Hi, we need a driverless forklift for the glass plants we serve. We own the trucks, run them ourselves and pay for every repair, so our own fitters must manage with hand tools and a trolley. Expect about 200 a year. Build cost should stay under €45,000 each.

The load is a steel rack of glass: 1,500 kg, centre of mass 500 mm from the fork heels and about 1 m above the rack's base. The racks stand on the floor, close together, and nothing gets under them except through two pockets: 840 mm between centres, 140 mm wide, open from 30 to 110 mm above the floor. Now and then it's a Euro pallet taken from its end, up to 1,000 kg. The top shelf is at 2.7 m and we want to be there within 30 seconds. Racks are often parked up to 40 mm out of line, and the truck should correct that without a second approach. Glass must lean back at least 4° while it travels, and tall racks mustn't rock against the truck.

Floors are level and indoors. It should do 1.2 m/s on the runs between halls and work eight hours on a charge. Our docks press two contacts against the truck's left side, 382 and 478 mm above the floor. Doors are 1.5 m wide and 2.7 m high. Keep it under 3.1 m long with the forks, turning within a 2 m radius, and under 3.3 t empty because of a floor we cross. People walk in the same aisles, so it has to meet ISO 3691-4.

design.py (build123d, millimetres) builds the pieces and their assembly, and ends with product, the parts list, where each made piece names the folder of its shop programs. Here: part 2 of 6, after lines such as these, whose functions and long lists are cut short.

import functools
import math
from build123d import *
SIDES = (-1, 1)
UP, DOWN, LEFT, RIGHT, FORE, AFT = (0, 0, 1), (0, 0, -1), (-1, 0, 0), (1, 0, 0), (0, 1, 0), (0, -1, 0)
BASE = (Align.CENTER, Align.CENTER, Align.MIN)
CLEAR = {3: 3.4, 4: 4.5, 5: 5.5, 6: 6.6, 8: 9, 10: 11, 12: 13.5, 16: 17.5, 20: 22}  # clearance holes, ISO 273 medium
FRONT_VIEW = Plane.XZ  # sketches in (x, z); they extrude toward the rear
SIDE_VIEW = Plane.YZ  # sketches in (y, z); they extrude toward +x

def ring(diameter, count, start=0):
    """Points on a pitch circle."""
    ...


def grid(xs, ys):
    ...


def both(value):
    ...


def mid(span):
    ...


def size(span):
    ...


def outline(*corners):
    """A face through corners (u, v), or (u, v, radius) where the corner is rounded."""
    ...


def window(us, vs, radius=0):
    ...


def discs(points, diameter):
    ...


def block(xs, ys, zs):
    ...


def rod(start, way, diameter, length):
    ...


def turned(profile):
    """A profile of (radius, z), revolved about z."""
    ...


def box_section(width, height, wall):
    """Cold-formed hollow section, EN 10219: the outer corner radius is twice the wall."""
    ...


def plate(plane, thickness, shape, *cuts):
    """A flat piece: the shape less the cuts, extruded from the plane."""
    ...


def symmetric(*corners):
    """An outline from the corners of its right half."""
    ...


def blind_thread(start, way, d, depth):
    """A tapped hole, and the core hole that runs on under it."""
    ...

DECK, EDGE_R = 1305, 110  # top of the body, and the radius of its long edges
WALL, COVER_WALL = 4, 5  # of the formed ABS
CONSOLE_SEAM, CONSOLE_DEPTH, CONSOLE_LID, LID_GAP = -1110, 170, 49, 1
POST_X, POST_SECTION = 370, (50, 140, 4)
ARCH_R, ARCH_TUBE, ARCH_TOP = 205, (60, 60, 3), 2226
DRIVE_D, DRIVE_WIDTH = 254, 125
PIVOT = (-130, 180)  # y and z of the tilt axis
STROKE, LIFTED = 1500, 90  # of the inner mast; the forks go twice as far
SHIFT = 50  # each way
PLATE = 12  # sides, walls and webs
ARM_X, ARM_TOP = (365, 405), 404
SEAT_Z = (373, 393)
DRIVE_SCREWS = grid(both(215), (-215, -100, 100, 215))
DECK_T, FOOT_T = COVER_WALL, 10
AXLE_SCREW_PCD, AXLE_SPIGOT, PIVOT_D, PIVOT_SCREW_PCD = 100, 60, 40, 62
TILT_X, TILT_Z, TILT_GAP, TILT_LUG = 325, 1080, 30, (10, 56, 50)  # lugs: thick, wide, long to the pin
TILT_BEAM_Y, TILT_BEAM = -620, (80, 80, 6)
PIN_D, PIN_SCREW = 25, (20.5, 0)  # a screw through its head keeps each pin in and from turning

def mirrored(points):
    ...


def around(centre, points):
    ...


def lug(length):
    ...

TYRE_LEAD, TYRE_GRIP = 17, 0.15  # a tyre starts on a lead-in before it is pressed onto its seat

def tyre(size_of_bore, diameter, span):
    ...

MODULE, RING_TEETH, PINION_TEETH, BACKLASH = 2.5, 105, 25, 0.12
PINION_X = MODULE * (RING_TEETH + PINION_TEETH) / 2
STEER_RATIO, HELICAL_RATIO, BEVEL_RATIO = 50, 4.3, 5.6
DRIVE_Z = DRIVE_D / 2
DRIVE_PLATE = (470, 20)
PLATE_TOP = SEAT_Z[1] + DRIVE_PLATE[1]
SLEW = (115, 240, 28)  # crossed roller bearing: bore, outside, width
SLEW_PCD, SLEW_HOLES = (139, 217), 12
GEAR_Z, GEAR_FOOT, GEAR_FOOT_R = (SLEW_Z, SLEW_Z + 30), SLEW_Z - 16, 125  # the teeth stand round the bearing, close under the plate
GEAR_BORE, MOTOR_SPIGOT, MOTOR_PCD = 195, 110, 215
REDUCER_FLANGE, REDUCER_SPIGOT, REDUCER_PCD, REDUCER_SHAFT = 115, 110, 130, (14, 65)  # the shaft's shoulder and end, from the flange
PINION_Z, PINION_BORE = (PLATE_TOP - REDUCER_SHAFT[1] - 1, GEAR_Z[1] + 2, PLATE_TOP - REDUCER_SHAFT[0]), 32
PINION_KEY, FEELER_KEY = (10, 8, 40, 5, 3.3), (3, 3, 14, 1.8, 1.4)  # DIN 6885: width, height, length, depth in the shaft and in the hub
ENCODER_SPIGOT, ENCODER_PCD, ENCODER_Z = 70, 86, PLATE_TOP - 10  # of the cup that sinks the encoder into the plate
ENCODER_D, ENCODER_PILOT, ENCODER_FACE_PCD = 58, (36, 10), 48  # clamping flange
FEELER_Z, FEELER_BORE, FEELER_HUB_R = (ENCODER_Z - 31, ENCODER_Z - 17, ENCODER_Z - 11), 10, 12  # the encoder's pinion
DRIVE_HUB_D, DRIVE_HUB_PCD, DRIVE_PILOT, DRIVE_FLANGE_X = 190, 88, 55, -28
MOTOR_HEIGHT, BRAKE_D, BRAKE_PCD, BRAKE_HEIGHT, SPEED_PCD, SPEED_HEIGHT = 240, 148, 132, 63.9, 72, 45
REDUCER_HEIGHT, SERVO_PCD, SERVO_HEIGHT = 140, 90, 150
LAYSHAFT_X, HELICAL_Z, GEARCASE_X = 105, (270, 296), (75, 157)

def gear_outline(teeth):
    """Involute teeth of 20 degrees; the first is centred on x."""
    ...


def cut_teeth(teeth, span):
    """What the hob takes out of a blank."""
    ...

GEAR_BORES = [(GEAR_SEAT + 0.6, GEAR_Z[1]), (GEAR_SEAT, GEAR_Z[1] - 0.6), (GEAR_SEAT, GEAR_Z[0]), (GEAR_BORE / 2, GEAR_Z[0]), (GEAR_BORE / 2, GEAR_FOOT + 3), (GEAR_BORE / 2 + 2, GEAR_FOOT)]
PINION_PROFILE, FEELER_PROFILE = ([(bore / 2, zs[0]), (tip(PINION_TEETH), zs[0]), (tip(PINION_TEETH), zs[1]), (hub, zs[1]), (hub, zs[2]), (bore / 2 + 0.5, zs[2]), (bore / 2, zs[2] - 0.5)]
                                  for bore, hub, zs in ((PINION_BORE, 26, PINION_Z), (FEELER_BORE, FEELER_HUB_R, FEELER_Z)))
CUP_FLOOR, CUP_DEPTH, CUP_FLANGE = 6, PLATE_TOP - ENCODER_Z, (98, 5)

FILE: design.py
CUP_PROFILE = [(ENCODER_PILOT[0] / 2, -CUP_FLOOR), (ENCODER_SPIGOT / 2 - 0.6, -CUP_FLOOR), (ENCODER_SPIGOT / 2 - 0.02, 0.6 - CUP_FLOOR), (ENCODER_SPIGOT / 2 - 0.02, CUP_DEPTH), (CUP_FLANGE[0] / 2, CUP_DEPTH),
               (CUP_FLANGE[0] / 2, CUP_DEPTH + CUP_FLANGE[1]), (ENCODER_D / 2 + 1, CUP_DEPTH + CUP_FLANGE[1]), (ENCODER_D / 2 + 1, 0), (ENCODER_PILOT[0] / 2 + 0.5, 0), (ENCODER_PILOT[0] / 2, -0.5)]
SEAT_RING_PROFILE = [(45, SEAT_Z[1] - 11), (SLEW[0] / 2 - 0.6, SEAT_Z[1] - 11), (SLEW[0] / 2 - 0.02, SEAT_Z[1] - 10.4), (SLEW[0] / 2 - 0.02, SEAT_Z[1] - 6), (82, SEAT_Z[1] - 6), (82, SEAT_Z[1]),
                     (MOTOR_SPIGOT / 2 - 0.05, SEAT_Z[1]), (MOTOR_SPIGOT / 2 - 0.05, SEAT_Z[1] + 5.4), (MOTOR_SPIGOT / 2 - 0.6, SEAT_Z[1] + 6), (45, SEAT_Z[1] + 6)]
DRIVE_HUB_PROFILE = [(DRIVE_PILOT / 2, -42), (72, -42), (80, -DRIVE_WIDTH / 2), (DRIVE_HUB_D / 2 - 2, -DRIVE_WIDTH / 2), (DRIVE_HUB_D / 2 - 0.4, 2 - DRIVE_WIDTH / 2),
                     (DRIVE_HUB_D / 2 - 0.4, TYRE_LEAD - DRIVE_WIDTH / 2), (DRIVE_HUB_D / 2 + TYRE_GRIP, TYRE_LEAD + 1 - DRIVE_WIDTH / 2), (DRIVE_HUB_D / 2 + TYRE_GRIP, DRIVE_WIDTH / 2 - 2), (DRIVE_HUB_D / 2 - 2, DRIVE_WIDTH / 2),
                     (78, DRIVE_WIDTH / 2), (72, DRIVE_FLANGE_X, 5), (DRIVE_PILOT / 2 + 1, DRIVE_FLANGE_X), (DRIVE_PILOT / 2, DRIVE_FLANGE_X - 1)]


def make_ring_gear():
    with BuildPart() as gear:
        extrude(gear_outline(RING_TEETH).translate((0, 0, GEAR_Z[0])), amount=size(GEAR_Z), dir=UP)
        add(rod((0, 0, GEAR_FOOT), UP, 2 * GEAR_FOOT_R, GEAR_Z[0] - GEAR_FOOT), clean=False)
        add([turned([(0, GEAR_Z[1]), *GEAR_BORES, (0, GEAR_FOOT)]), *[rod((*p, GEAR_FOOT), UP, CLEAR[8], GEAR_Z[0] - GEAR_FOOT) for p in ring(SLEW_PCD[1], SLEW_HOLES)]], clean=False, mode=Mode.SUBTRACT)
    return gear.part


def keyed_pinion(profile, zs, bore, key):
    with BuildPart() as pinion:
        add(turned(profile))
        add(cut_teeth(PINION_TEETH, zs[:2]), mode=Mode.SUBTRACT)
        add(block((0, bore / 2 + key[4]), both(key[0] / 2), zs[::2]), mode=Mode.SUBTRACT)
    return pinion.part


def make_steering_pinion():
    return keyed_pinion(PINION_PROFILE, PINION_Z, PINION_BORE, PINION_KEY)


def make_encoder_pinion():
    return keyed_pinion(FEELER_PROFILE, FEELER_Z, FEELER_BORE, FEELER_KEY)


def make_encoder_cup():
    with BuildPart() as cup:
        add(turned(CUP_PROFILE))
        add([rod((*p, CUP_DEPTH), UP, CLEAR[5], CUP_FLANGE[1]) for p in ring(ENCODER_PCD, 3, 60)] + [rod((*p, 0), DOWN, CLEAR[4], CUP_FLOOR) for p in ring(ENCODER_FACE_PCD, 3)], mode=Mode.SUBTRACT)
    return cup.part


def make_seat_ring():
    with BuildPart() as seat:
        add(turned(SEAT_RING_PROFILE))
        add([rod((*p, SEAT_Z[1]), DOWN, CLEAR[8], 6) for p in ring(SLEW_PCD[0], SLEW_HOLES)], mode=Mode.SUBTRACT)
    return seat.part


def make_drive_plate():
    with BuildPart() as part:
        with BuildSketch():
            RectangleRounded(DRIVE_PLATE[0], DRIVE_PLATE[0], 20)
            for points, d in (([(0, 0)], MOTOR_SPIGOT), ([(PINION_X, 0)], REDUCER_SPIGOT), ([(-PINION_X, 0)], ENCODER_SPIGOT), (DRIVE_SCREWS, CLEAR[12]), (ring(SLEW_PCD[0], SLEW_HOLES), CLEAR[8]),
                              (ring(MOTOR_PCD, 4, 45), 10), (around((PINION_X, 0), ring(REDUCER_PCD, 4, 45)), 8), (around((-PINION_X, 0), ring(ENCODER_PCD, 3, 60)), 5)):
                add(discs(points, d), mode=Mode.SUBTRACT)
        extrude(amount=DRIVE_PLATE[1])
        add([rod((*p, DRIVE_PLATE[1]), DOWN, 15, 9) for p in ring(SLEW_PCD[0], SLEW_HOLES)], mode=Mode.SUBTRACT)
    return part.part


def make_drive_hub():
    with BuildPart() as hub:
        add(turned(DRIVE_HUB_PROFILE))
        add([rod((*p, DRIVE_FLANGE_X), DOWN, CLEAR[12], 20) for p in ring(DRIVE_HUB_PCD, 6)], mode=Mode.SUBTRACT)
    return hub.part


def make_drive_tyre():
    return tyre(DRIVE_HUB_D, DRIVE_D, both(DRIVE_WIDTH / 2))


# Tapped holes of bought units: (mouth, direction, thread, depth)
SLEW_THREADS = [((*p, SLEW[2]), DOWN, 8, SLEW[2]) for p in ring(SLEW_PCD[0], SLEW_HOLES)]
GEARBOX_THREADS = [((*p, GEAR_FOOT), DOWN, 8, 20) for p in ring(SLEW_PCD[1], SLEW_HOLES)]
OUTPUT_THREADS = [((*p, DRIVE_FLANGE_X), UP, 12, 18) for p in ring(DRIVE_HUB_PCD, 6)]
MOTOR_THREADS = [((*p, MOTOR_HEIGHT), DOWN, 6, 20) for p in ring(BRAKE_PCD, 3, 90)]
BRAKE_THREADS = [((*p, BRAKE_HEIGHT), DOWN, 4, 10) for p in ring(SPEED_PCD, 2)]
REDUCER_THREADS = [((*p, REDUCER_HEIGHT), DOWN, 6, 14) for p in ring(SERVO_PCD, 4)]
REDUCER_SHAFT_THREADS = [((0, 0, -REDUCER_SHAFT[1]), UP, 12, 28)]
ENCODER_THREADS = [((*p, 0), UP, 4, 8) for p in ring(ENCODER_FACE_PCD, 3)]
ENCODER_SHAFT_THREADS = [((0, 0, FEELER_Z[0] + 1 - ENCODER_Z), UP, 4, 10)]


def holes(threads):
    return [rod(*thread) for thread in threads]


def keyed(diameter, span, key, slack=0):
    """A shaft with its key toward +x, or with slack the bore that takes it."""
    return [rod((0, 0, span[0]), UP, diameter + slack, size(span)), block((0, diameter / 2 + 0.4 * key + slack), both((key + slack) / 2), span)]


def make_slewing_inner_ring():
    with BuildPart() as inner:
        add(turned([(SLEW[0] / 2, 0, 1), (86, 0), (86, 8), (92, 14), (86, 20), (86, SLEW[2]), (SLEW[0] / 2, SLEW[2], 1)]))
        add(holes(SLEW_THREADS), mode=Mode.SUBTRACT)
    return inner.part


def make_slewing_outer_ring():
    with BuildPart() as outer:
        add(turned([(86.1, 0), (SLEW[1] / 2, 0, 1), (SLEW[1] / 2, SLEW[2], 1), (86.1, SLEW[2]), (86.1, 20), (92.1, 14), (86.1, 8)]))
        add([s for p in ring(SLEW_PCD[1], SLEW_HOLES) for s in (rod((*p, 0), UP, 9, SLEW[2]), rod((*p, SLEW[2]), DOWN, 14, 8.6))], mode=Mode.SUBTRACT)
    return outer.part


# The wheel gearbox and the steering reducer are bought; their gears are plain discs at the pitch circles, and their bearings and seals are left out
INPUT_R = LAYSHAFT_X / (1 + HELICAL_RATIO)
BEVEL_R = 14
CROWN_R = BEVEL_R * BEVEL_RATIO


def make_gearbox_housing():
    near, far = GEARCASE_X
    with BuildPart() as housing:
        add(turned([(0, 302), (GEAR_FOOT_R, 302), (GEAR_FOOT_R, GEAR_FOOT), (GEAR_BORE / 2 - 0.02, GEAR_FOOT), (GEAR_BORE / 2 - 0.02, GEAR_FOOT + 6), (0, GEAR_FOOT + 6)]))
        with BuildSketch(Plane.XY.offset(262)):
            SlotCenterPoint((LAYSHAFT_X / 2, 0), (LAYSHAFT_X, 0), 188)
        extrude(amount=41)
        with BuildSketch(SIDE_VIEW.offset(near)):
            with Locations((0, DRIVE_Z)):
                Circle(92)
            add(symmetric((92, DRIVE_Z), (58, 264)))
        extrude(amount=far - near)
        add([rod((near, 0, DRIVE_Z), LEFT, 124, near + 9), rod((far, 0, DRIVE_Z), RIGHT, 100, 10), rod((far, 0, 235), RIGHT, 22, 8)])  # snout, bearing cap, oil plug
        add([rod((0, 0, HELICAL_Z[0] - 0.1), UP, 2 * INPUT_R + 0.2, 100), rod((LAYSHAFT_X, 0, HELICAL_Z[0] - 0.1), UP, 2 * (LAYSHAFT_X - INPUT_R) + 3, size(HELICAL_Z) + 0.2),
             rod((LAYSHAFT_X, 0, DRIVE_Z + 58), UP, 2 * BEVEL_R + 0.2, 90), rod((LAYSHAFT_X + BEVEL_R - 1, 0, DRIVE_Z), RIGHT, 2 * CROWN_R + 4, 20), rod((-20, 0, DRIVE_Z), RIGHT, 60.1, far + 16)], mode=Mode.SUBTRACT)
        add(holes(GEARBOX_THREADS), mode=Mode.SUBTRACT)
    return housing.part


def make_gearbox_input():
    with BuildPart() as shaft:
        add(rod((0, 0, HELICAL_Z[0]), UP, 2 * INPUT_R - 0.1, PLATE_TOP - 20 - HELICAL_Z[0]))
        add(keyed(22, (HELICAL_Z[0] + 60, PLATE_TOP - 20), 6, 0.04), mode=Mode.SUBTRACT)
    return shaft.part


def make_gearbox_layshaft():
    wheel = LAYSHAFT_X - INPUT_R - 0.1
    return turned([(0, DRIVE_Z + 60), (BEVEL_R - 3, DRIVE_Z + 60), (BEVEL_R, DRIVE_Z + CROWN_R), (BEVEL_R, HELICAL_Z[0]), (wheel, HELICAL_Z[0]), (wheel, HELICAL_Z[1]), (0, HELICAL_Z[1])])


def make_gearbox_output():
    crown = LAYSHAFT_X + BEVEL_R + 0.2
    with BuildPart() as shaft:
        add(turned([(0, DRIVE_FLANGE_X - 10), (DRIVE_PILOT / 2 - 0.02, DRIVE_FLANGE_X - 10), (DRIVE_PILOT / 2 - 0.02, DRIVE_FLANGE_X), (58, DRIVE_FLANGE_X), (58, DRIVE_FLANGE_X + 18), (30, DRIVE_FLANGE_X + 18),
                    (30, crown), (CROWN_R, crown), (CROWN_R, crown + 18.5), (30, crown + 18.5), (30, GEARCASE_X[1] - 4.1), (0, GEARCASE_X[1] - 4.1)]))
        add(holes(OUTPUT_THREADS), mode=Mode.SUBTRACT)
    return shaft.part


def square_flange(side, thick, pcd, d, radius=8):
    return plate(Plane.XY, thick, window(both(side / 2), both(side / 2), radius), discs(ring(pcd, 4, 45), CLEAR[d]))


MOTOR_STUDS, MOTOR_PLUG, BRAKE_PLUG = [(x, 100, 205) for x in (40, 0, -40)], (-102, 0, 215), (-BRAKE_D / 2 - 12, 0, 45)


def make_traction_motor():
    with BuildPart() as motor:
        add(square_flange(180, 14, MOTOR_PCD, 10, 14))
        add(turned([(0, -3.5), (MOTOR_SPIGOT / 2 - 0.02, -3.5), (MOTOR_SPIGOT / 2 - 0.02, 0), (85, 0), (85, 190), (90, 190), (90, MOTOR_HEIGHT - 8), (82, MOTOR_HEIGHT), (0, MOTOR_HEIGHT)]))
        with Locations((0, 0, 200)), PolarLocations(90, 24):
            Box(10, 8, 40, align=BASE, mode=Mode.SUBTRACT)  # cooling slots of the end shield
        add([block(both(60), (60, 115), (150, 190)), *[rod(p, DOWN, 10, 16) for p in MOTOR_STUDS], rod(MOTOR_PLUG, RIGHT, 18, 22)])  # terminals, encoder plug
        add([rod((0, 0, 30), UP, 104, 160), rod((0, 0, -4), UP, 25.1, MOTOR_HEIGHT + 4), *holes(MOTOR_THREADS)], mode=Mode.SUBTRACT)
    return motor.part


def make_traction_rotor():
    with BuildPart() as rotor:
        add(turned([(0, -20), (12.5, -20), (12.5, 30.1), (51.5, 30.1), (51.5, 189.9), (12.5, 189.9), (12.5, MOTOR_HEIGHT + 9), (0, MOTOR_HEIGHT + 9)]))
        add(keyed(22, (HELICAL_Z[0] + 63 - PLATE_TOP, -20), 6) + keyed(25, (MOTOR_HEIGHT + 9, MOTOR_HEIGHT + 34), 8) + keyed(14, (MOTOR_HEIGHT + 34, MOTOR_HEIGHT + BRAKE_HEIGHT + 28), 5))
    return rotor.part


def make_brake_body():
    r = BRAKE_D / 2
    with BuildPart() as body:
        add(turned([(23, 0), (r, 0), (r, 9), (23, 9)]))
        add(turned([(23, 19.2), (r, 19.2), (r, BRAKE_HEIGHT - 2), (r - 2, BRAKE_HEIGHT), (23, BRAKE_HEIGHT)]))
        add([rod(BRAKE_PLUG, RIGHT, 12, 16), *[rod((*p, 9), UP, 11, 10.2) for p in ring(BRAKE_PCD, 3, 90)]])
        add([rod((*p, 0), UP, 6.4, BRAKE_HEIGHT) for p in ring(BRAKE_PCD, 3, 90)] + holes(BRAKE_THREADS), mode=Mode.SUBTRACT)
    return body.part


def make_brake_disc():
    with BuildPart() as disc:
        add(turned([(0, 9.1), (57, 9.1), (57, 19.1), (21, 19.1), (21, 34), (0, 34)]))
        add(keyed(25, (9, 34), 8, 0.04), mode=Mode.SUBTRACT)
    return disc.part


def make_speed_encoder():
    """It sits on the motor's shaft, above the brake."""
    with BuildPart() as encoder:
        with BuildSketch():
            SlotOverall(SPEED_PCD + 16, 16)
            add(discs(ring(SPEED_PCD, 2), CLEAR[4]), mode=Mode.SUBTRACT)
        extrude(amount=3)
        add([rod((0, 0, 0), UP, ENCODER_D, SPEED_HEIGHT), rod((0, 0, SPEED_HEIGHT), UP, 14, 14)])
        add([rod((0, 0, 0), UP, 26.1, 32), rod((0, 0, 14), UP, 44, 4)], mode=Mode.SUBTRACT)
    return encoder.part


def make_speed_encoder_hub():
    with BuildPart() as hub:
        add(turned([(0, 1), (13, 1), (13, 14.1), (21, 14.1), (21, 17.9), (13, 17.9), (13, 30), (0, 30)]))
        add(keyed(14, (1, 30), 5, 0.04), mode=Mode.SUBTRACT)
    return hub.part


def make_reducer_housing():
    with BuildPart() as housing:
        add(square_flange(REDUCER_FLANGE, 10, REDUCER_PCD, 8))
        add(turned([(0, -12), (REDUCER_SPIGOT / 2 - 0.02, -12), (REDUCER_SPIGOT / 2 - 0.02, 0), (56, 0), (56, REDUCER_HEIGHT), (0, REDUCER_HEIGHT)]))
        add([rod((0, 0, -12), UP, 40.1, 42), rod((0, 0, 30), UP, 90, 50), rod((0, 0, 80), UP, 30.1, REDUCER_HEIGHT), rod((0, 0, REDUCER_HEIGHT), DOWN, 70, 4), *holes(REDUCER_THREADS)], mode=Mode.SUBTRACT)
    return housing.part


def parallel_key(key, bore, zs):
    with BuildPart() as part:
        with BuildSketch(SIDE_VIEW.offset(bore / 2 - key[3])):
            with Locations((0, mid(zs[::2]))):
                SlotOverall(key[2], key[0], rotation=90)
        extrude(amount=key[1])
    return part.part


def make_reducer_output():
    """The planet carrier and its shaft."""
    shoulder, end = (-z for z in REDUCER_SHAFT)
    with BuildPart() as shaft:
        add(turned([(0, end), (PINION_BORE / 2 - 0.01, end), (PINION_BORE / 2 - 0.01, shoulder), (20, shoulder), (20, 30.1), (44, 30.1), (44, 60), (0, 60)]))
        add(holes(REDUCER_SHAFT_THREADS), mode=Mode.SUBTRACT)
        add(make_pinion_key().moved(Pos(0, 0, -PLATE_TOP)), mode=Mode.SUBTRACT)
    return shaft.part


def make_pinion_key():
    return parallel_key(PINION_KEY, PINION_BORE, PINION_Z)


def make_encoder_key():
    return parallel_key(FEELER_KEY, FEELER_BORE, FEELER_Z)


def make_reducer_input():
    with BuildPart() as sun:
        add(turned([(0, 60.2), (43, 60.2), (43, 79.9), (15, 79.9), (15, REDUCER_HEIGHT - 6), (0, REDUCER_HEIGHT - 6)]))
        add(keyed(19, (REDUCER_HEIGHT - 37, REDUCER_HEIGHT), 6, 0.04), mode=Mode.SUBTRACT)
    return sun.part


SERVO_PLUGS = [(0, 56, 95), (0, 56, 130)]  # power, encoder


def make_steering_servo():
    with BuildPart() as servo:
        add(square_flange(80, 8, SERVO_PCD, 6, 6))
        with BuildSketch(Plane.XY.offset(8)) as case:
            Rectangle(80, 80)
            chamfer(case.vertices(), 26)
        extrude(amount=SERVO_HEIGHT - 8)
        add([rod((0, 0, 0), DOWN, 69.96, 3), *[rod(p, AFT, 20, 16) for p in SERVO_PLUGS]])
        add([rod((0, 0, 15), UP, 46, 95), rod((0, 0, -3), UP, 20.1, 130)], mode=Mode.SUBTRACT)
    return servo.part


def make_servo_rotor():
    with BuildPart() as rotor:
        add(turned([(0, -5), (10, -5), (10, 15.1), (22.5, 15.1), (22.5, 109.9), (10, 109.9), (10, 126), (0, 126)]))
        add(keyed(19, (-35, -5), 6))
    return rotor.part


def make_steering_encoder():
    pilot, reach = ENCODER_PILOT
    with BuildPart() as encoder:
        add(turned([(0, -reach), (pilot / 2 - 0.02, -reach), (pilot / 2 - 0.02, 0), (ENCODER_D / 2, 0), (ENCODER_D / 2, 58), (ENCODER_D / 2 - 2, 60), (0, 60)]))
        add(rod((0, 0, 60), UP, 14, 14))
        add([rod((0, 0, -reach), UP, 14.1, 44), rod((0, 0, 20), UP, 40, 4), *holes(ENCODER_THREADS)], mode=Mode.SUBTRACT)
    return encoder.part


def make_encoder_shaft():
    end, shoulder = FEELER_Z[0] + 1 - ENCODER_Z, FEELER_Z[2] - ENCODER_Z
    with BuildPart() as shaft:
        add(turned([(0, end), (FEELER_BORE / 2 - 0.01, end), (FEELER_BORE / 2 - 0.01, shoulder), (7, shoulder), (7, 20.1), (19, 20.1), (19, 23.9), (7, 23.9), (7, 33), (0, 33)]))
        add([*holes(ENCODER_SHAFT_THREADS), make_encoder_key().moved(Pos(0, 0, -ENCODER_Z))], mode=Mode.SUBTRACT)
    return shaft.part


# ---------------------------------------------------------------- Mast
CHANNEL = (140, 60, 18)  # depth, flange, wall; the rolled section has rounded corners
MAST_Y = 0
MAST_BACK, MAST_FRONT = MAST_Y - CHANNEL[0] / 2, MAST_Y + CHANNEL[0] / 2
OUTER_X, INNER_X, CHEEK_X = 350, 285, 220  # outer faces of the rails and of the carriage
FLANGE_TIP = OUTER_X - CHANNEL[1]
OUTER_Z = (65, 1965)
INNER_Z = (65 + LIFTED, 1975 + LIFTED)
ROLLER = (60, 103, 38)  # bore, outside, width: 1 under the channel's inside
ROLLER_SPACING, STUB_SPIGOT = 325, 40
INNER_ROLLERS = (INNER_Z[0] + 45, INNER_Z[0] + 45 + ROLLER_SPACING)
CARRIAGE_ROLLERS = tuple(z + LIFTED for z in INNER_ROLLERS)
TIE_T, TIE_HALF, TIE_CLEAR, MID_TIE_Z = 25, 375, -92, 1575
HEAD_ROLLER, HEAD_STUD, HEAD_ECCENTRIC = (80, 35), (30, 1.5, 63), (35, 29)  # NUKRE80: ring; the stud's thread and length; its eccentric collar, which sets the play
HEAD_ROLLER_PLAY, ROLLER_BRACKET = 0.5, (40, 75, 100)  # to the inner rail's front flange; the bracket along x, y and z
HEAD_ROLLER_AT = (MAST_FRONT + HEAD_ROLLER_PLAY + HEAD_ROLLER[0] / 2, OUTER_Z[1] - TIE_T - ROLLER_BRACKET[2] / 2)
RAM_AT, RAM_TUBE, RAM_BORE, RAM_ROD, RAM_LENGTH = (210, -140), 60, 50, 40, 1700
RAM_FOOT = OUTER_Z[0] + TIE_T
RAM_GUIDE = (RAM_TUBE + 8, RAM_TUBE + 3)  # the hole in the middle tie and the bore of its rubber liner: the barrels float
HEAD_Z, HEAD_WEB_Y = INNER_Z[1] - TIE_T, -178
CHAIN_X, HOSE_X, SHEAVE_PITCH, SHEAVE_DROP = 140, 30, 120, 75
SHEAVE_AT = (-55, HEAD_Z - SHEAVE_DROP)
STRAND_Y = (SHEAVE_AT[0] - SHEAVE_PITCH / 2, SHEAVE_AT[0] + SHEAVE_PITCH / 2)
INNER_TIE, INNER_TIE_ZS = (15, 120), (INNER_Z[0] + 130, INNER_Z[0] + 900)
GUSSET = 150
RAIL_SCREWS = grid(both(40), (1190,))  # in each outer rail's web; they close the threads for an accessory
BUSH_OD, BUSH_FLANGE = 50, ARM_X[0] - OUTER_X - 1
MAST_BOX_AT, INCLINE_AT, SLACK_Y = (-50, -160), (-60, -215), -170  # on the middle tie
TEE_AT, WIRE_AT, WIRE_Y = (0, RAM_AT[1]), (-85, -108), -57  # on the bottom tie; the wire rises in front of the inner ties
OVERRUN, STOP_Y = 20, (MAST_BACK + 4, MAST_BACK + CHANNEL[2])  # so far past full lift, a lug on each cheek meets the mast head
ROLLER_SHIM, ROLLER_SEAT, SIDE_PLAY = 1, (7, 32), 0.5  # the shims set each side roller's play to the channel's web
ROLLER_BACK, ROLLER_COVER = ROLLER_SEAT[0] + 0.5, (ROLLER_SEAT[1] + ROLLER_SHIM, 44.5)
SIDE_ROLLER, ROLLER_SCREWS, ROLLER_SCREW_Z, STUB_POCKET = (24, 14), ring(48, 2), 39, (36, 21)
SIDE_ROLLER_Z = OUTER_X - CHANNEL[2] - INNER_X - SIDE_PLAY - SIDE_ROLLER[0] / 2
STUB_R, STUB_COLLAR, STUB_FOOT = ROLLER[0] / 2 - 0.01, 70, 0.2 - CHANNEL[2]  # welded round its collar and in the bevel of its foot, which is dressed flush
STUB_PROFILE = [(0, STUB_FOOT), (STUB_SPIGOT / 2 - 4, STUB_FOOT), (STUB_SPIGOT / 2 - 0.1, STUB_FOOT + 4), (STUB_SPIGOT / 2 - 0.1, 0), (STUB_COLLAR / 2, 0), (STUB_COLLAR / 2, ROLLER_SEAT[0]), (STUB_R, ROLLER_SEAT[0]),
                (STUB_R, ROLLER_SEAT[1] - 1), (STUB_R - 1, ROLLER_SEAT[1]), (STUB_POCKET[0] / 2, ROLLER_SEAT[1]), (STUB_POCKET[0] / 2, STUB_POCKET[1]), (0, STUB_POCKET[1])]
PIVOT_BORE = PIVOT_D + 0.3  # feet and arms are bored loose and welded on mandrels; the play takes up what is left
PIVOT_END = OUTER_X - TIE_T - ARM_X[1] - 2
GREASE_Z = PIVOT_END + 18
PIVOT_PIN_PROFILE = [(0, PIVOT_END), (PIVOT_D / 2 - 2, PIVOT_END), (PIVOT_D / 2 - 0.02, PIVOT_END + 2), (PIVOT_D / 2 - 0.02, 0), (39, 0), (39, 7), (38, 8), (0, 8)]
BUSH_PROFILE = [(PIVOT_BORE / 2, -TIE_T), (BUSH_OD / 2 - 1, -TIE_T), (BUSH_OD / 2 + 0.025, 1 - TIE_T), (BUSH_OD / 2 + 0.025, 0), (34, 0), (34, BUSH_FLANGE), (PIVOT_D / 2 + 1, BUSH_FLANGE), (PIVOT_BORE / 2, BUSH_FLANGE - 1)]
PIN_GRIP = TILT_GAP + 2 * TILT_LUG[0]
PIN_PROFILE = [(0, -PIN_GRIP - 2), (PIN_D / 2 - 1, -PIN_GRIP - 2), (PIN_D / 2 - 0.025, -PIN_GRIP - 0.5), (PIN_D / 2 - 0.025, 0), (27, 0), (27, 4), (26, 5), (0, 5)]
SHEAVE_HALF, SHEAVE_BUSH, CHAIN_D, HOSE_D = 14.5, (25, 28, 25), 16, 8
SHEAVE_TREAD = (SHEAVE_PITCH - CHAIN_D) / 2
PULLEY_TREAD, SHEAVE_RIM, SHEAVE_GROOVE, PULLEY_GROOVE = (SHEAVE_PITCH - HOSE_D) / 2, 64, 11.5, 12.5


def grooved(tread, half):
    """The rim of a sheave."""
    return [(SHEAVE_RIM, -SHEAVE_HALF), (SHEAVE_RIM, -half), (tread, -half), (tread, half), (SHEAVE_RIM, half), (SHEAVE_RIM, SHEAVE_HALF)]


SHEAVE_PROFILE = [(14.5, -SHEAVE_HALF), *grooved(SHEAVE_TREAD, SHEAVE_GROOVE), (14.5, SHEAVE_HALF), (14, SHEAVE_HALF - 0.5), (14, 0.5 - SHEAVE_HALF)]
PULLEY_PROFILE = [(PIN_D / 2 + 0.1, -SHEAVE_HALF), *grooved(PULLEY_TREAD, PULLEY_GROOVE), (PIN_D / 2 + 0.1, SHEAVE_HALF)]


def rail(length, stubs=()):
    """Channel with its back on x = 0 and its flanges toward -x."""
    depth, flange, wall = CHANNEL
    with BuildPart() as part:
        with BuildSketch():
            add(window((-flange, 0), both(depth / 2)))
            add(window((-flange, -wall), both(depth / 2 - wall)), mode=Mode.SUBTRACT)
        extrude(amount=length)
        for z in stubs:
            add(rod((0, 0, z), LEFT, STUB_SPIGOT, wall), mode=Mode.SUBTRACT)
    return part.part


def make_outer_rail():
    with BuildPart() as part:
        add(rail(size(OUTER_Z)))
        add([rod((0, y, z - OUTER_Z[0]), LEFT, 8, CHANNEL[2]) for y, z in RAIL_SCREWS], mode=Mode.SUBTRACT)
    return part.part


def make_inner_rail():
    return rail(size(INNER_Z), [z - INNER_Z[0] for z in INNER_ROLLERS])


def yoke(rear, opening, *front):
    """A tie that wraps round the outer rails and leaves the inner mast its way."""
    return symmetric((FLANGE_TIP, opening, 10), (FLANGE_TIP, MAST_BACK), (OUTER_X, MAST_BACK), *front, (TIE_HALF, rear, 50))


def make_top_tie():
    """It also backs the front flanges, where the upper rollers bear at full lift."""
    return plate(Plane.XY, TIE_T, yoke(-260, -205, (OUTER_X, MAST_FRONT), (FLANGE_TIP, MAST_FRONT), (FLANGE_TIP, MAST_FRONT + 15), (TIE_HALF, MAST_FRONT + 20, 20)))


WIRE_SCREWS, INCLINE_SCREWS, TEE_SCREWS = grid(both(45), (0,)), grid(both(28), (0,)), grid((0,), both(18))
TIE_SENSOR_SCREWS = around(INCLINE_AT, INCLINE_SCREWS) + mirrored(around((CHAIN_X, SLACK_Y), INCLINE_SCREWS))
GLAND_AT, GLAND_SIZE, GLAND_SCREWS = (HOSE_X, STRAND_Y[0] - 11), (90, 50, 17), grid(both(35), (0,))  # under the middle tie
MAST_CORD = (HOSE_X - 10, STRAND_Y[0] - 20)
HOSE_PITCH = HOSE_D + 0.3


def make_middle_tie():
    hose_way = window((HOSE_X - 22, HOSE_X + 22), (STRAND_Y[0] - 30, STRAND_Y[0] + 8), 10)
    return plate(Plane.XY, TIE_T, yoke(-245, TIE_CLEAR, (OUTER_X, 35), (TIE_HALF, 35)), discs(mirrored([RAM_AT]), RAM_GUIDE[0]), discs(mirrored([(CHAIN_X, STRAND_Y[0])]), CLEAR[16]), hose_way,
                 discs(around(MAST_BOX_AT, WIRE_SCREWS) + TIE_SENSOR_SCREWS + around(GLAND_AT, GLAND_SCREWS), 6))


def make_bottom_tie():
    shape = symmetric((FLANGE_TIP, TIE_CLEAR, 10), (FLANGE_TIP, MAST_BACK), (OUTER_X, MAST_BACK), (OUTER_X, -200))
    return plate(Plane.XY, TIE_T, shape, discs(mirrored([RAM_AT]), CLEAR[12]), discs(around(TEE_AT, TEE_SCREWS) + around(WIRE_AT, WIRE_SCREWS), 6))


def make_bottom_web():
    return plate(FRONT_VIEW, PLATE, window(both(OUTER_X), (OUTER_Z[0], 215)))


def make_mast_foot():
    shape = outline((MAST_BACK, RAM_FOOT), (MAST_BACK, 400), (MAST_BACK - 20, 400), (-200, 225), (-200, RAM_FOOT))
    return plate(SIDE_VIEW, TIE_T, shape, discs([PIVOT], BUSH_OD))


def make_gusset():
    return plate(Plane.XY, PLATE, outline((0, 0), (GUSSET, 0), (GUSSET, 20), (20, GUSSET), (0, GUSSET)))


def make_roller_bracket():
    """In the corner between an outer rail and the top tie. Its roller takes the inner mast's lean, so that the lift cylinders only push."""
    thick, reach, height = ROLLER_BRACKET
    return plate(SIDE_VIEW, thick, window((0, reach), both(height / 2)), discs([(HEAD_ROLLER_AT[0] - MAST_FRONT, 0)], HEAD_ECCENTRIC[0]))


def make_head_roller_stud():
    """Its eccentric collar is drawn on the stud's axis."""
    (d, _, length), (collar, seat), end = HEAD_STUD, HEAD_ECCENTRIC, HEAD_ROLLER[1] + 2
    with BuildPart() as stud:
        add(turned([(0, -length), (d / 2 - 1, -length), (d / 2, 1 - length), (d / 2, -seat), (collar / 2 - 0.5, -seat), (collar / 2 - 0.02, 0.5 - seat), (collar / 2 - 0.02, 0),
                    (26.5, 0), (26.5, 6), (21, 6), (21, end - 6), (26.5, end - 6), (26.5, end), (0, end)]))
        add(hexagon(14, (end - 10, end)), mode=Mode.SUBTRACT)
    return stud.part


def make_head_roller():
    r, end = HEAD_ROLLER[0] / 2, HEAD_ROLLER[1] + 1
    return turned([(26.6, 1), (r, 1, 1), (r, end, 1), (26.6, end), (26.6, end - 5.1), (21.05, end - 5.1), (21.05, 6.1), (26.6, 6.1)])


def make_inner_tie():
    return plate(FRONT_VIEW, INNER_TIE[0], window(both(INNER_X - 5), (0, INNER_TIE[1])))


def make_mast_head():
    """It fits round the rails' rear flanges and is welded through to their backs and tips; the bevels that the welder grinds are left out."""
    tip = INNER_X - CHANNEL[1]  # this seam is dressed flush with the rollers' track, and has a 4 mm bead underneath that the stop lug passes
    shape = symmetric((185, -20, 15), (185, STOP_Y[1], 10), (tip, STOP_Y[1]), (tip, MAST_BACK), (INNER_X - 5, MAST_BACK), (INNER_X - 5, -195, 15))
    return plate(Plane.XY, TIE_T, shape, discs(mirrored([RAM_AT]), CLEAR[16]))


def make_head_web():
    return plate(FRONT_VIEW, PLATE, symmetric((180, -70), (INNER_X - 25, -30), (INNER_X - 25, 0)))


HEAD_GUSSET, HEAD_GUSSET_X = (MAST_BACK - HEAD_WEB_Y, 120), (265, 265 + PLATE)


def make_head_gusset():
    """The rods push 85 behind the sheaves; this takes that couple from the head into the rail."""
    reach, drop = HEAD_GUSSET
    return plate(SIDE_VIEW, PLATE, outline((0, 0), (-reach, 0), (-reach, -25), (-20, -drop), (0, -drop)))


def make_sheave_lug():
    return lug(SHEAVE_DROP)


def make_roller_stub():
    with BuildPart() as stub:
        add(turned(STUB_PROFILE))
        add([s for p in ROLLER_SCREWS for s in blind_thread((*p, ROLLER_SEAT[1]), DOWN, 5, 12)], mode=Mode.SUBTRACT)
    return stub.part


def make_pivot_pin():
    with BuildPart() as pin:
        add(turned(PIVOT_PIN_PROFILE))
        add([rod((*p, 0), UP, CLEAR[8], 8) for p in ring(PIVOT_SCREW_PCD, 2, 90)], mode=Mode.SUBTRACT)
        add([*blind_thread((0, 0, PIVOT_END), UP, 6, 22), rod((0, 0, GREASE_Z), RIGHT, 3, PIVOT_D)], mode=Mode.SUBTRACT)  # the grease way to the bush
    return pin.part


def make_pivot_bush():
    return turned(BUSH_PROFILE)


def make_clevis_pin():
    with BuildPart() as pin:
        add(turned(PIN_PROFILE))
        add(rod((*PIN_SCREW, 0), UP, CLEAR[6], 5), mode=Mode.SUBTRACT)
    return pin.part


def make_chain_sheave():
    return turned(SHEAVE_PROFILE)


def make_hose_pulley():
    return turned(PULLEY_PROFILE)


def make_roller_inner_ring():
    """With its cover, which holds the pin of the side roller."""
    (under, top), start, boss = ROLLER_COVER, ROLLER_SEAT[0] + ROLLER_SHIM, STUB_POCKET[0] / 2 - 0.5
    across, wide = SIDE_ROLLER
    with BuildPart() as hub:
        add(turned([(ROLLER[0] / 2, start, 1), (38, start), (38, 21), (42, 26), (38, 31), (38, top), (0, top), (0, 28), (boss, 28), (boss, under), (ROLLER[0] / 2, under)]))
        add(block(both(wide / 2 + 0.1), both(across / 2 + 0.5), (28, top)), mode=Mode.SUBTRACT)
        add(rod((-wide / 2 - 1, 0, SIDE_ROLLER_Z), RIGHT, 10, wide + 2))
        add([s for p in ROLLER_SCREWS for s in (rod((*p, under), UP, CLEAR[5], top), rod((*p, ROLLER_SCREW_Z), UP, 10, top))], mode=Mode.SUBTRACT)
    return hub.part


def make_roller_outer_ring():
    end = ROLLER_BACK + ROLLER[2]
    return turned([(38.1, ROLLER_BACK), (ROLLER[1] / 2, ROLLER_BACK, 2), (ROLLER[1] / 2, end, 3), (38.1, end), (38.1, 31), (42.1, 26), (38.1, 21)])


def make_side_roller():
    across, wide = SIDE_ROLLER
    return turned([(5.05, -wide / 2), (across / 2, -wide / 2, 1), (across / 2, wide / 2, 1), (5.05, wide / 2)])


def make_roller_shim():
    return plate(Plane.XY, ROLLER_SHIM, discs([(0, 0)], ROLLER[0] - 1), discs([(0, 0)], STUB_POCKET[0]), discs(ROLLER_SCREWS, CLEAR[5]))


RAM_THREADS = [((0, 0, 0), UP, 12, 25)]
RAM_ROD_THREADS = [((0, 0, HEAD_Z - RAM_FOOT), DOWN, 16, 35)]
RAM_PORT = (-RAM_TUBE / 2, 0, 35)


def make_lift_cylinder():
    with BuildPart() as barrel:
        add(turned([(0, 0), (RAM_TUBE / 2, 0), (RAM_TUBE / 2, RAM_LENGTH - 2), (RAM_TUBE / 2 - 2, RAM_LENGTH), (RAM_ROD / 2 + 0.05, RAM_LENGTH), (RAM_ROD / 2 + 0.05, STROKE + 100), (RAM_BORE / 2, STROKE + 100), (RAM_BORE / 2, 50), (0, 50)]))
        add([*holes(RAM_THREADS), rod(RAM_PORT, RIGHT, 16.7, 12)], mode=Mode.SUBTRACT)  # G3/8 port with the burst valve
    return barrel.part


def make_lift_rod():
    with BuildPart() as part:
        add(turned([(0, 50 + LIFTED), (RAM_BORE / 2 - 0.05, 50 + LIFTED), (RAM_BORE / 2 - 0.05, 100 + LIFTED), (RAM_ROD / 2, 100 + LIFTED), (RAM_ROD / 2, HEAD_Z - RAM_FOOT), (0, HEAD_Z - RAM_FOOT)]))
        add(holes(RAM_ROD_THREADS), mode=Mode.SUBTRACT)
    return part.part


ANCHOR = (110, 60)  # the thread's length, and the height of the chain's pin
ANCHOR_RISE = 30  # over its plate: nuts on both sides level the chains and take up their wear


def make_chain_anchor():
    with BuildPart() as anchor:
        add([rod((0, 0, 0), DOWN, 16, ANCHOR[0]), block(both(16), both(11), (0, ANCHOR[1] + 12))])
        add([block((x - 2.2, x + 2.2), both(11), (ANCHOR[1] - 16, ANCHOR[1] + 12)) for x in (-8, 0, 8)], mode=Mode.SUBTRACT)
        add(rod((-16, 0, ANCHOR[1]), RIGHT, 6, 32))
    return anchor.part


# Double-acting cylinders, along z from the barrel's pin; the pins lie along x and the ports face -y.
# bore, rod, tube, stroke, closed length, pin, eye width
TILT_RAM = (50, 30, 60, 120, 325, PIN_D, 29)
SHIFT_RAM = (40, 25, 50, 2 * SHIFT, 260, PIN_D, 29)
TILT_PINS = (TILT_BEAM_Y + TILT_BEAM[0] / 2 + TILT_LUG[2], MAST_BACK - TILT_LUG[2])


def ram_ports(ram):
    """One at each end of the bore, where the piston's seal never passes."""
    _, _, tube, stroke, _, pin, _ = ram
    return [(0, -tube / 2 - 10, z) for z in (pin + 28, pin + 60 + stroke)]


def eye(ram, z, way):
    pin, width = ram[5:]
    with BuildPart() as end:
        add([rod((-width / 2, 0, z), RIGHT, 2 * pin, width), block(both(width / 2), both(0.8 * pin), sorted((z, z + way * (pin + 5))))])
        add(rod((-width / 2, 0, z), RIGHT, pin + 0.1, width), mode=Mode.SUBTRACT)
    return end.part


def ram_barrel(ram):
    bore, shaft, tube, stroke, closed, pin, _ = ram
    start, end = pin + 4, closed - pin - 16
    with BuildPart() as barrel:
        add(turned([(0, start), (tube / 2 - 2, start), (tube / 2, start + 2), (tube / 2, end - 2), (tube / 2 - 2, end), (shaft / 2 + 0.05, end), (shaft / 2 + 0.05, start + 60 + stroke), (bore / 2, start + 60 + stroke), (bore / 2, start + 20), (0, start + 20)]))
        add([eye(ram, 0, 1), *[rod(p, FORE, 22, 13) for p in ram_ports(ram)]])
    return barrel.part


def ram_rod(ram, length):
    bore, shaft, _, _, closed, pin, _ = ram
    piston = pin + 24 + length - closed
    with BuildPart() as part:
        add(turned([(0, piston), (bore / 2 - 0.05, piston), (bore / 2 - 0.05, piston + 40), (shaft / 2, piston + 40), (shaft / 2, length - pin - 4), (0, length - pin - 4)]))
        add(eye(ram, length, -1))
    return part.part


def make_tilt_cylinder():
    return ram_barrel(TILT_RAM)


def make_tilt_rod():
    return ram_rod(TILT_RAM, size(TILT_PINS))


def make_shift_cylinder():
    return ram_barrel(SHIFT_RAM)


def make_shift_rod():
    return ram_rod(SHIFT_RAM, size(SHIFT_PINS))


# ---------------------------------------------------------------- Carriage, side shifter and forks
FORK_SECTION, FORK_LENGTH, FORK_X, FORK_FACE, FORK_UNDER = (100, 40), 800, 420, 280, 45 + 2 * LIFTED
SHAFT_D, SHAFT_AT, BOSS_R = 70, (230, 755), 50
SHAFT_BUSH, SHAFT_LEAD = (SHAFT_D, 75, TIE_T), (2.5, 5)  # the shaft's tapered ends lift the shifter and the forks into line
SIDE_BORE = SHAFT_D + 0.5
HANGER_X, HOOK_X = (120 - TIE_T, 120), (100 - TIE_T, 100)  # well inside the cheeks, so that the forks close to 550 over their blades, for the end of an EN 13698-1 pallet
BAR = (40, 100)  # section of the cross bars

LOWER_BAR_Y, LOWER_BAR_Z = (FORK_FACE - FORK_SECTION[1] - BAR[0], FORK_FACE - FORK_SECTION[1]), 290
SLIDE_PAD, SLIDE_PAD_X, PAD_SCREWS, PAD_SINK = (80, 80, 10), 150, grid(both(22), (0,)), 15.5
CROSS_FACE, CROSS_Z = LOWER_BAR_Y[0] - SLIDE_PAD[2] - 0.1, LOWER_BAR_Z + 5  # the carriage's lower bar
CROSS_HALF = CHEEK_X - TIE_T
CHEEK_FRONT = CROSS_FACE - 20  # the forks' eyes and the shift cylinder's clevis pass in front of it
UPPER_FACE, UPPER_Z = CHEEK_FRONT - 10, CARRIAGE_ROLLERS[1] - 10  # the carriage's upper bar
ANCHOR_BAR_Z, JUNCTION_X = 270, 40
SHIFTER_X, SHIFTER_TOP, SHIFTER_BOX = (525, 545), (850, 930), (80, 80, 6)
SHIFT_PINS, SHIFT_Y, SHIFT_Z = (-150, 160), 208, 450  # both eyes stand in double shear
SHIFT_LUG, SHIFT_BLOCK = 40, (60, 90)
FORK_STOP = (20, 50)  # it keeps a fork so far out that the side shift cannot bring its eye onto a hanger
FORK_STOP_X = HANGER_X[1] + SHIFT + 5 - FORK_STOP[0] / 2
OUTER_STOP = (260, 650)  # a screw in each side of the shifter ends the fork's way outward
FORK_TIP, FORK_SOCKET_Z = 18, 660
PALLET_SENSOR_Z = FORK_UNDER + FORK_SECTION[1] + 14  # its lens faces a pallet's middle block and deck, whether the pallet stands on the floor or on the blades
PALLET_SENSOR, PALLET_SCREWS = (30, (-14, 66), 30), grid((0,), (26, 54))  # width, height from the lens, depth
HOOP_TUBE, HOOP_X, HOOP_Z, HOOP_R = (25, 2.5), 615, (700, 1195), 50
SHIFTER_BACK = SHAFT_AT[0] - 65
HOOP_Y = SHIFTER_BACK + 15
BACK_RAIL, BACK_RAIL_Z, BACK_BAR_D, BACK_BAR_XS = (25, 12), 940, 16, (-470, -335, -60, 60, 335, 470)
GRID_TUBE, GRID_HALF, GRID_ZS, GRID_POST_X = (50, 50, 3), 490, (1190, 1345, 1500), 320
GRID_ARM_X, GRID_PAD_T = 180, 8
GRID_Y = FORK_FACE - GRID_PAD_T - GRID_TUBE[0] / 2  # the pads lie in the plane of the fork faces: a load of any height goes back to the heels
GRID_HEIGHT = GRID_ZS[2] - GRID_ZS[0] + GRID_TUBE[0]
CAMERA_Y, CAMERA_SCREWS = 256, grid(both(45), (0,))


def make_carriage_cheek():
    """A side of the carriage: rollers and the stop lug behind, the cross bars in front."""
    back, low, high = MAST_Y - 45, CARRIAGE_ROLLERS[0] - 45, CARRIAGE_ROLLERS[1] + 45
    knee, top, stop = CROSS_Z + BAR[1] + 8, UPPER_Z + BAR[1] + 12, HEAD_Z - (STROKE - LIFTED) - OVERRUN
    shape = outline((back, low, 20), (CROSS_FACE, low, 20), (CROSS_FACE, knee), (CHEEK_FRONT, knee + 15), (CHEEK_FRONT, top, 10), (UPPER_FACE - BAR[0] - 15, top, 20), (60, high, 40), (back, high, 20),
                    (back, stop), (STOP_Y[0], stop), (STOP_Y[0], stop - 40), (back, stop - 80))
    return plate(SIDE_VIEW, TIE_T, shape, discs(grid((MAST_Y,), CARRIAGE_ROLLERS), STUB_SPIGOT))


def make_shaft_hanger():
    """It sits over the top and the front of the upper cross bar, and holds a bush of the fork shaft."""
    (y, z), back, seat, toe = SHAFT_AT, UPPER_FACE - BAR[0] + 10, UPPER_Z + BAR[1], UPPER_Z + 10
    shape = outline((back, seat), (UPPER_FACE, seat), (UPPER_FACE, toe), (UPPER_FACE + 25, toe), (y + BOSS_R, seat, 40), (y + BOSS_R, z + BOSS_R, BOSS_R - 5), (back, z + BOSS_R, BOSS_R - 5))
    return plate(SIDE_VIEW, size(HANGER_X), shape, discs([SHAFT_AT], SHAFT_BUSH[1]))


def make_shifter_hook():
    """Under the lower cross bar; it keeps the shifter's bar from swinging forward."""
    back, low, lip, ledge = CROSS_FACE - BAR[0], CROSS_Z - 50, LOWER_BAR_Y[1] + 1, LOWER_BAR_Z - 1.5
    shape = outline((back - 25, low, 15), (lip + 25, low, 15), (lip + 25, LOWER_BAR_Z + 25), (lip, LOWER_BAR_Z + 25), (lip, ledge), (CROSS_FACE, ledge), (CROSS_FACE, CROSS_Z), (back, CROSS_Z), (back, CROSS_Z + 50), (back - 25, CROSS_Z + 50))
    return plate(SIDE_VIEW, size(HOOK_X), shape)


def make_upper_cross_bar():
    return plate(FRONT_VIEW, BAR[0], window(both(CROSS_HALF), (0, BAR[1])))


def make_lower_cross_bar():
    with BuildPart() as bar:
        add(make_upper_cross_bar())
        add([rod((x, 0, BAR[1] / 2), AFT, 6, BAR[0]) for s in SIDES for x, _ in around((s * SLIDE_PAD_X, 0), PAD_SCREWS)], mode=Mode.SUBTRACT)
    return bar.part


def make_anchor_bar():
    return plate(Plane.XY, BAR[0], window(both(CROSS_HALF), both(BAR[1] / 2)), discs(grid(both(CHAIN_X), (0,)), CLEAR[16]), discs(around((JUNCTION_X, 0), WIRE_SCREWS), 6))


HOSE_BAR, CLAMP_Z, CLAMP_SIZE, CLAMP_SCREWS = (30, 10), 457, (60, 30, 30), grid(both(21), (0,))  # under the pulley at full lift
CLAMP_Y = STRAND_Y[1] - CLAMP_SIZE[2] / 2


def make_hose_bar():
    return plate(FRONT_VIEW, HOSE_BAR[1], window(both(CROSS_HALF), both(HOSE_BAR[0] / 2)), discs(around((HOSE_X, 0), CLAMP_SCREWS), 6))


WIRE_TAB = (24, 6)


def make_wire_tab():
    """The height encoder's wire hooks into it."""
    back = CLAMP_Y - HOSE_BAR[1]
    return plate(Plane.XY, WIRE_TAB[1], symmetric((WIRE_TAB[0] / 2, back), (WIRE_TAB[0] / 2, WIRE_Y - 8, 8)), discs([(0, WIRE_Y)], 6))


def make_slide_pad():
    with BuildPart() as pad:
        extrude(window(both(SLIDE_PAD[0] / 2), both(SLIDE_PAD[1] / 2), 5), amount=SLIDE_PAD[2])
        with Locations([(*p, SLIDE_PAD[2]) for p in PAD_SCREWS]):
            CounterSinkHole(CLEAR[6] / 2, PAD_SINK / 2, counter_sink_angle=90)
    return pad.part


def make_shift_bracket():
    """Two of them, on the left cheek, are the clevis of the cylinder's barrel."""
    x, reach = SHIFT_PINS[0], TILT_LUG[1] / 2
    shape = outline((-CROSS_HALF, CHEEK_FRONT - 90), (25 - CROSS_HALF, CHEEK_FRONT - 90), (x + reach, SHIFT_Y - reach, 20), (x + reach, SHIFT_Y + reach, 25), (-CROSS_HALF, SHIFT_Y + reach, 25))
    return plate(Plane.XY.offset(-TILT_LUG[0] / 2), TILT_LUG[0], shape, discs([(x, SHIFT_Y)], PIN_D), discs([(x - PIN_SCREW[0], SHIFT_Y)], 6))


def make_shift_lug():
    return lug(SHIFT_LUG)


def make_shift_block():
    return plate(Plane.XY, SHIFT_BLOCK[1], window((0, SHIFT_BLOCK[0]), both(BAR[0] / 2)))


def make_fork_stop():
    return plate(Plane.XY, FORK_STOP[1], window(both(FORK_STOP[0] / 2), both(FORK_STOP[0] / 2)))


def make_shifter_side():
    shape = outline((LOWER_BAR_Y[0], LOWER_BAR_Z - 10), (FORK_FACE, LOWER_BAR_Z - 10, 20), (FORK_FACE, SHIFTER_TOP[1]), (SHIFTER_BACK, SHIFTER_TOP[1]), (SHIFTER_BACK, 640, 40), (LOWER_BAR_Y[0], 590, 40))
    return plate(SIDE_VIEW, size(SHIFTER_X), shape, discs([SHAFT_AT], SIDE_BORE), discs([OUTER_STOP], 12))


def make_shifter_bar():
    with BuildPart() as bar:
        add(plate(FRONT_VIEW, BAR[0], window(both(SHIFTER_X[0]), (0, BAR[1]))))
        add([s for x, z in PALLET_SCREWS for s in blind_thread((x, 0, PALLET_SENSOR_Z + z - LOWER_BAR_Z), AFT, 6, 14)], mode=Mode.SUBTRACT)
    return bar.part


def make_shifter_top():
    """A closed box between the sides: the stabiliser's arms cannot twist it. The camera's screws go in through its upper wall."""
    width, height, wall = SHIFTER_BOX
    y = CAMERA_Y - FORK_FACE + width / 2
    with BuildPart() as top:
        with BuildSketch(SIDE_VIEW):
            add(box_section(*SHIFTER_BOX))
        extrude(amount=SHIFTER_X[0], both=True)
        add([h for x, _ in CAMERA_SCREWS for h in (rod((x, y, -height / 2), UP, CLEAR[6], wall), rod((x, y, height / 2), DOWN, 16, wall))], mode=Mode.SUBTRACT)
    return top.part


SHAFT_PROFILE = [(r, s * z) for s in SIDES for r, z in ((0, SHIFTER_X[1]), (SHAFT_D / 2 - SHAFT_LEAD[0], SHIFTER_X[1]), (SHAFT_D / 2, SHIFTER_X[1] - SHAFT_LEAD[1]))[::-s]]


def make_fork_shaft():
    with BuildPart() as shaft:
        add(turned(SHAFT_PROFILE))
        add([h for s in SIDES for h in blind_thread((0, 0, s * SHIFTER_X[1]), (0, 0, -s), 12, 26)], mode=Mode.SUBTRACT)
    return shaft.part


def make_shaft_cap():
    return plate(Plane.XY, 8, discs([(0, 0)], SHAFT_D + 20), discs([(0, 0)], CLEAR[12]))


FORK_SCREW = (12, 16)
FORK_THREADS = [((0, SHAFT_AT[0] - BOSS_R, SHAFT_AT[1]), FORE, 12, 14)]  # for the set screw that keeps its place
TIP_SENSOR = (0, FORK_FACE + FORK_LENGTH, FORK_UNDER + FORK_SECTION[1] - FORK_TIP / 2)
FORK_SOCKET, SENSOR_SIZE = (0, FORK_FACE - FORK_SECTION[1] - 14, FORK_SOCKET_Z), (12, 24)


def make_fork():
    """Bought forged and proof loaded, with its eye; the lead of its tip sensor runs inside it to a socket on its back."""
    width, thick = FORK_SECTION
    back, top, end = FORK_FACE - thick, FORK_UNDER + thick, FORK_FACE + FORK_LENGTH
    with BuildPart() as fork:
        with BuildSketch(SIDE_VIEW):
            add(outline((back, FORK_UNDER, 45), (end - 450, FORK_UNDER), (end, top - FORK_TIP), (end, top), (FORK_FACE, top, 20), (FORK_FACE, SHAFT_AT[1]), (back, SHAFT_AT[1])))
            add(discs([SHAFT_AT], 2 * BOSS_R))
            add(discs([SHAFT_AT], SHAFT_D + 1), mode=Mode.SUBTRACT)
        extrude(amount=width / 2, both=True)
        chamfer([e for e in fork.edges().filter_by(GeomType.CIRCLE) if e.is_closed], 2)
        add(rod(FORK_SOCKET, FORE, 14, 14))
        add([rod(FORK_THREADS[0][0], FORE, 12, BOSS_R), rod(TIP_SENSOR, AFT, SENSOR_SIZE[0], SENSOR_SIZE[1] + 1)], mode=Mode.SUBTRACT)
    return fork.part


def make_fork_sensor():
    """Its lens lies 1 under the steel."""
    return turned([(0, -1 - SENSOR_SIZE[1]), (SENSOR_SIZE[0] / 2, -1 - SENSOR_SIZE[1]), (SENSOR_SIZE[0] / 2, -1), (0, -1)])


def make_pallet_sensor():
    """It looks along z; its face lies 10 behind those of the forks."""
    width, span, depth = PALLET_SENSOR
    with BuildPart() as sensor:
        extrude(window(both(width / 2), span, 4), amount=depth)
        add([rod((0, 0, depth), DOWN, SENSOR_SIZE[0], 1), *[rod((*p, 0), UP, CLEAR[6], depth) for p in PALLET_SCREWS]], mode=Mode.SUBTRACT)
    return sensor.part


def make_backrest_hoop():
    with BuildPart() as hoop:
        with BuildLine(FRONT_VIEW) as path:
            FilletPolyline((-SHIFTER_X[1], HOOP_Z[0]), (-HOOP_X, HOOP_Z[0]), (-HOOP_X, HOOP_Z[1]), (HOOP_X, HOOP_Z[1]), (HOOP_X, HOOP_Z[0]), (SHIFTER_X[1], HOOP_Z[0]), radius=HOOP_R)
        with BuildSketch(Plane((-SHIFTER_X[1], 0, HOOP_Z[0]), z_dir=LEFT)):
            Circle(HOOP_TUBE[0] / 2)
            Circle(HOOP_TUBE[0] / 2 - HOOP_TUBE[1], mode=Mode.SUBTRACT)
        sweep(path=path.line)
    return hoop.part


def make_backrest_rail():
    return plate(Plane.XY, BACK_RAIL[1], window(both(HOOP_X - HOOP_TUBE[0] / 2), both(BACK_RAIL[0] / 2)))


BACK_BAR_LENGTH = HOOP_Z[1] - HOOP_TUBE[0] / 2 - BACK_RAIL_Z - BACK_RAIL[1]


def make_backrest_bar():
    return plate(Plane.XY, BACK_BAR_LENGTH, discs([(0, 0)], BACK_BAR_D))


def make_stabiliser_arm():
    """The frame stands on its shoulder, and it runs on up behind the frame."""
    back, (seat, front), shoulder, top = HOOP_Y + HOOP_TUBE[0] / 2, [GRID_Y + y for y in both(GRID_TUBE[0] / 2)], GRID_ZS[0] - GRID_TUBE[0] / 2, GRID_ZS[2] + 19
    shape = outline((back, SHIFTER_TOP[1]), (front, SHIFTER_TOP[1]), (front, shoulder), (seat, shoulder), (seat, top), (back, top, 15))
    return plate(SIDE_VIEW, PLATE, shape)


GRID_RAIL_LENGTH, GRID_STUB_LENGTH = 2 * GRID_HALF - GRID_TUBE[0], GRID_ZS[1] - GRID_ZS[0] - GRID_TUBE[0]


def make_stabiliser_rail():
    return plate(Plane.XY, GRID_RAIL_LENGTH, box_section(*GRID_TUBE))


def make_stabiliser_post():
    return plate(Plane.XY, GRID_HEIGHT, box_section(*GRID_TUBE))


def make_stabiliser_stub():
    return plate(Plane.XY, GRID_STUB_LENGTH, box_section(*GRID_TUBE))


def make_stabiliser_pad():
    return plate(Plane.XY, GRID_PAD_T, window(both(18), both(GRID_HEIGHT / 2 - 5), 6))


def make_tube_plug():
    side, wall = GRID_TUBE[0], GRID_TUBE[2]
    with BuildPart() as plug:
        extrude(window(both(side / 2), both(side / 2), 2 * wall), amount=4)
        extrude(box_section(side - 2 * wall, side - 2 * wall, wall / 2), amount=-15)
    return plug.part


# ---------------------------------------------------------------- Console frame and arch
BEAM_Z = (1466, 1466 + POST_SECTION[0])
POST_LENGTH = BEAM_Z[0] - DECK - FOOT_T
BEAM_HALF = POST_X + POST_SECTION[0] / 2
BEAM_HOLES, BEAM_HOLE = grid(both(POST_X - 2), both(30)), 25  # for the looms
ARCH_SPRING = ARCH_TOP - ARCH_TUBE[0] / 2 - ARCH_R  # where the legs end and the bow begins
ARCH_INLET_Z, ARCH_INLET_D, SPOT_OUTLET_D = 1740, 22, 12
CONSOLE_PLATE_T, TOWER_SEAT, TOWER_SEAT_T = 6, 1800, 10
STANDOFF = LID_GAP + CONSOLE_LID - WALL - CONSOLE_PLATE_T
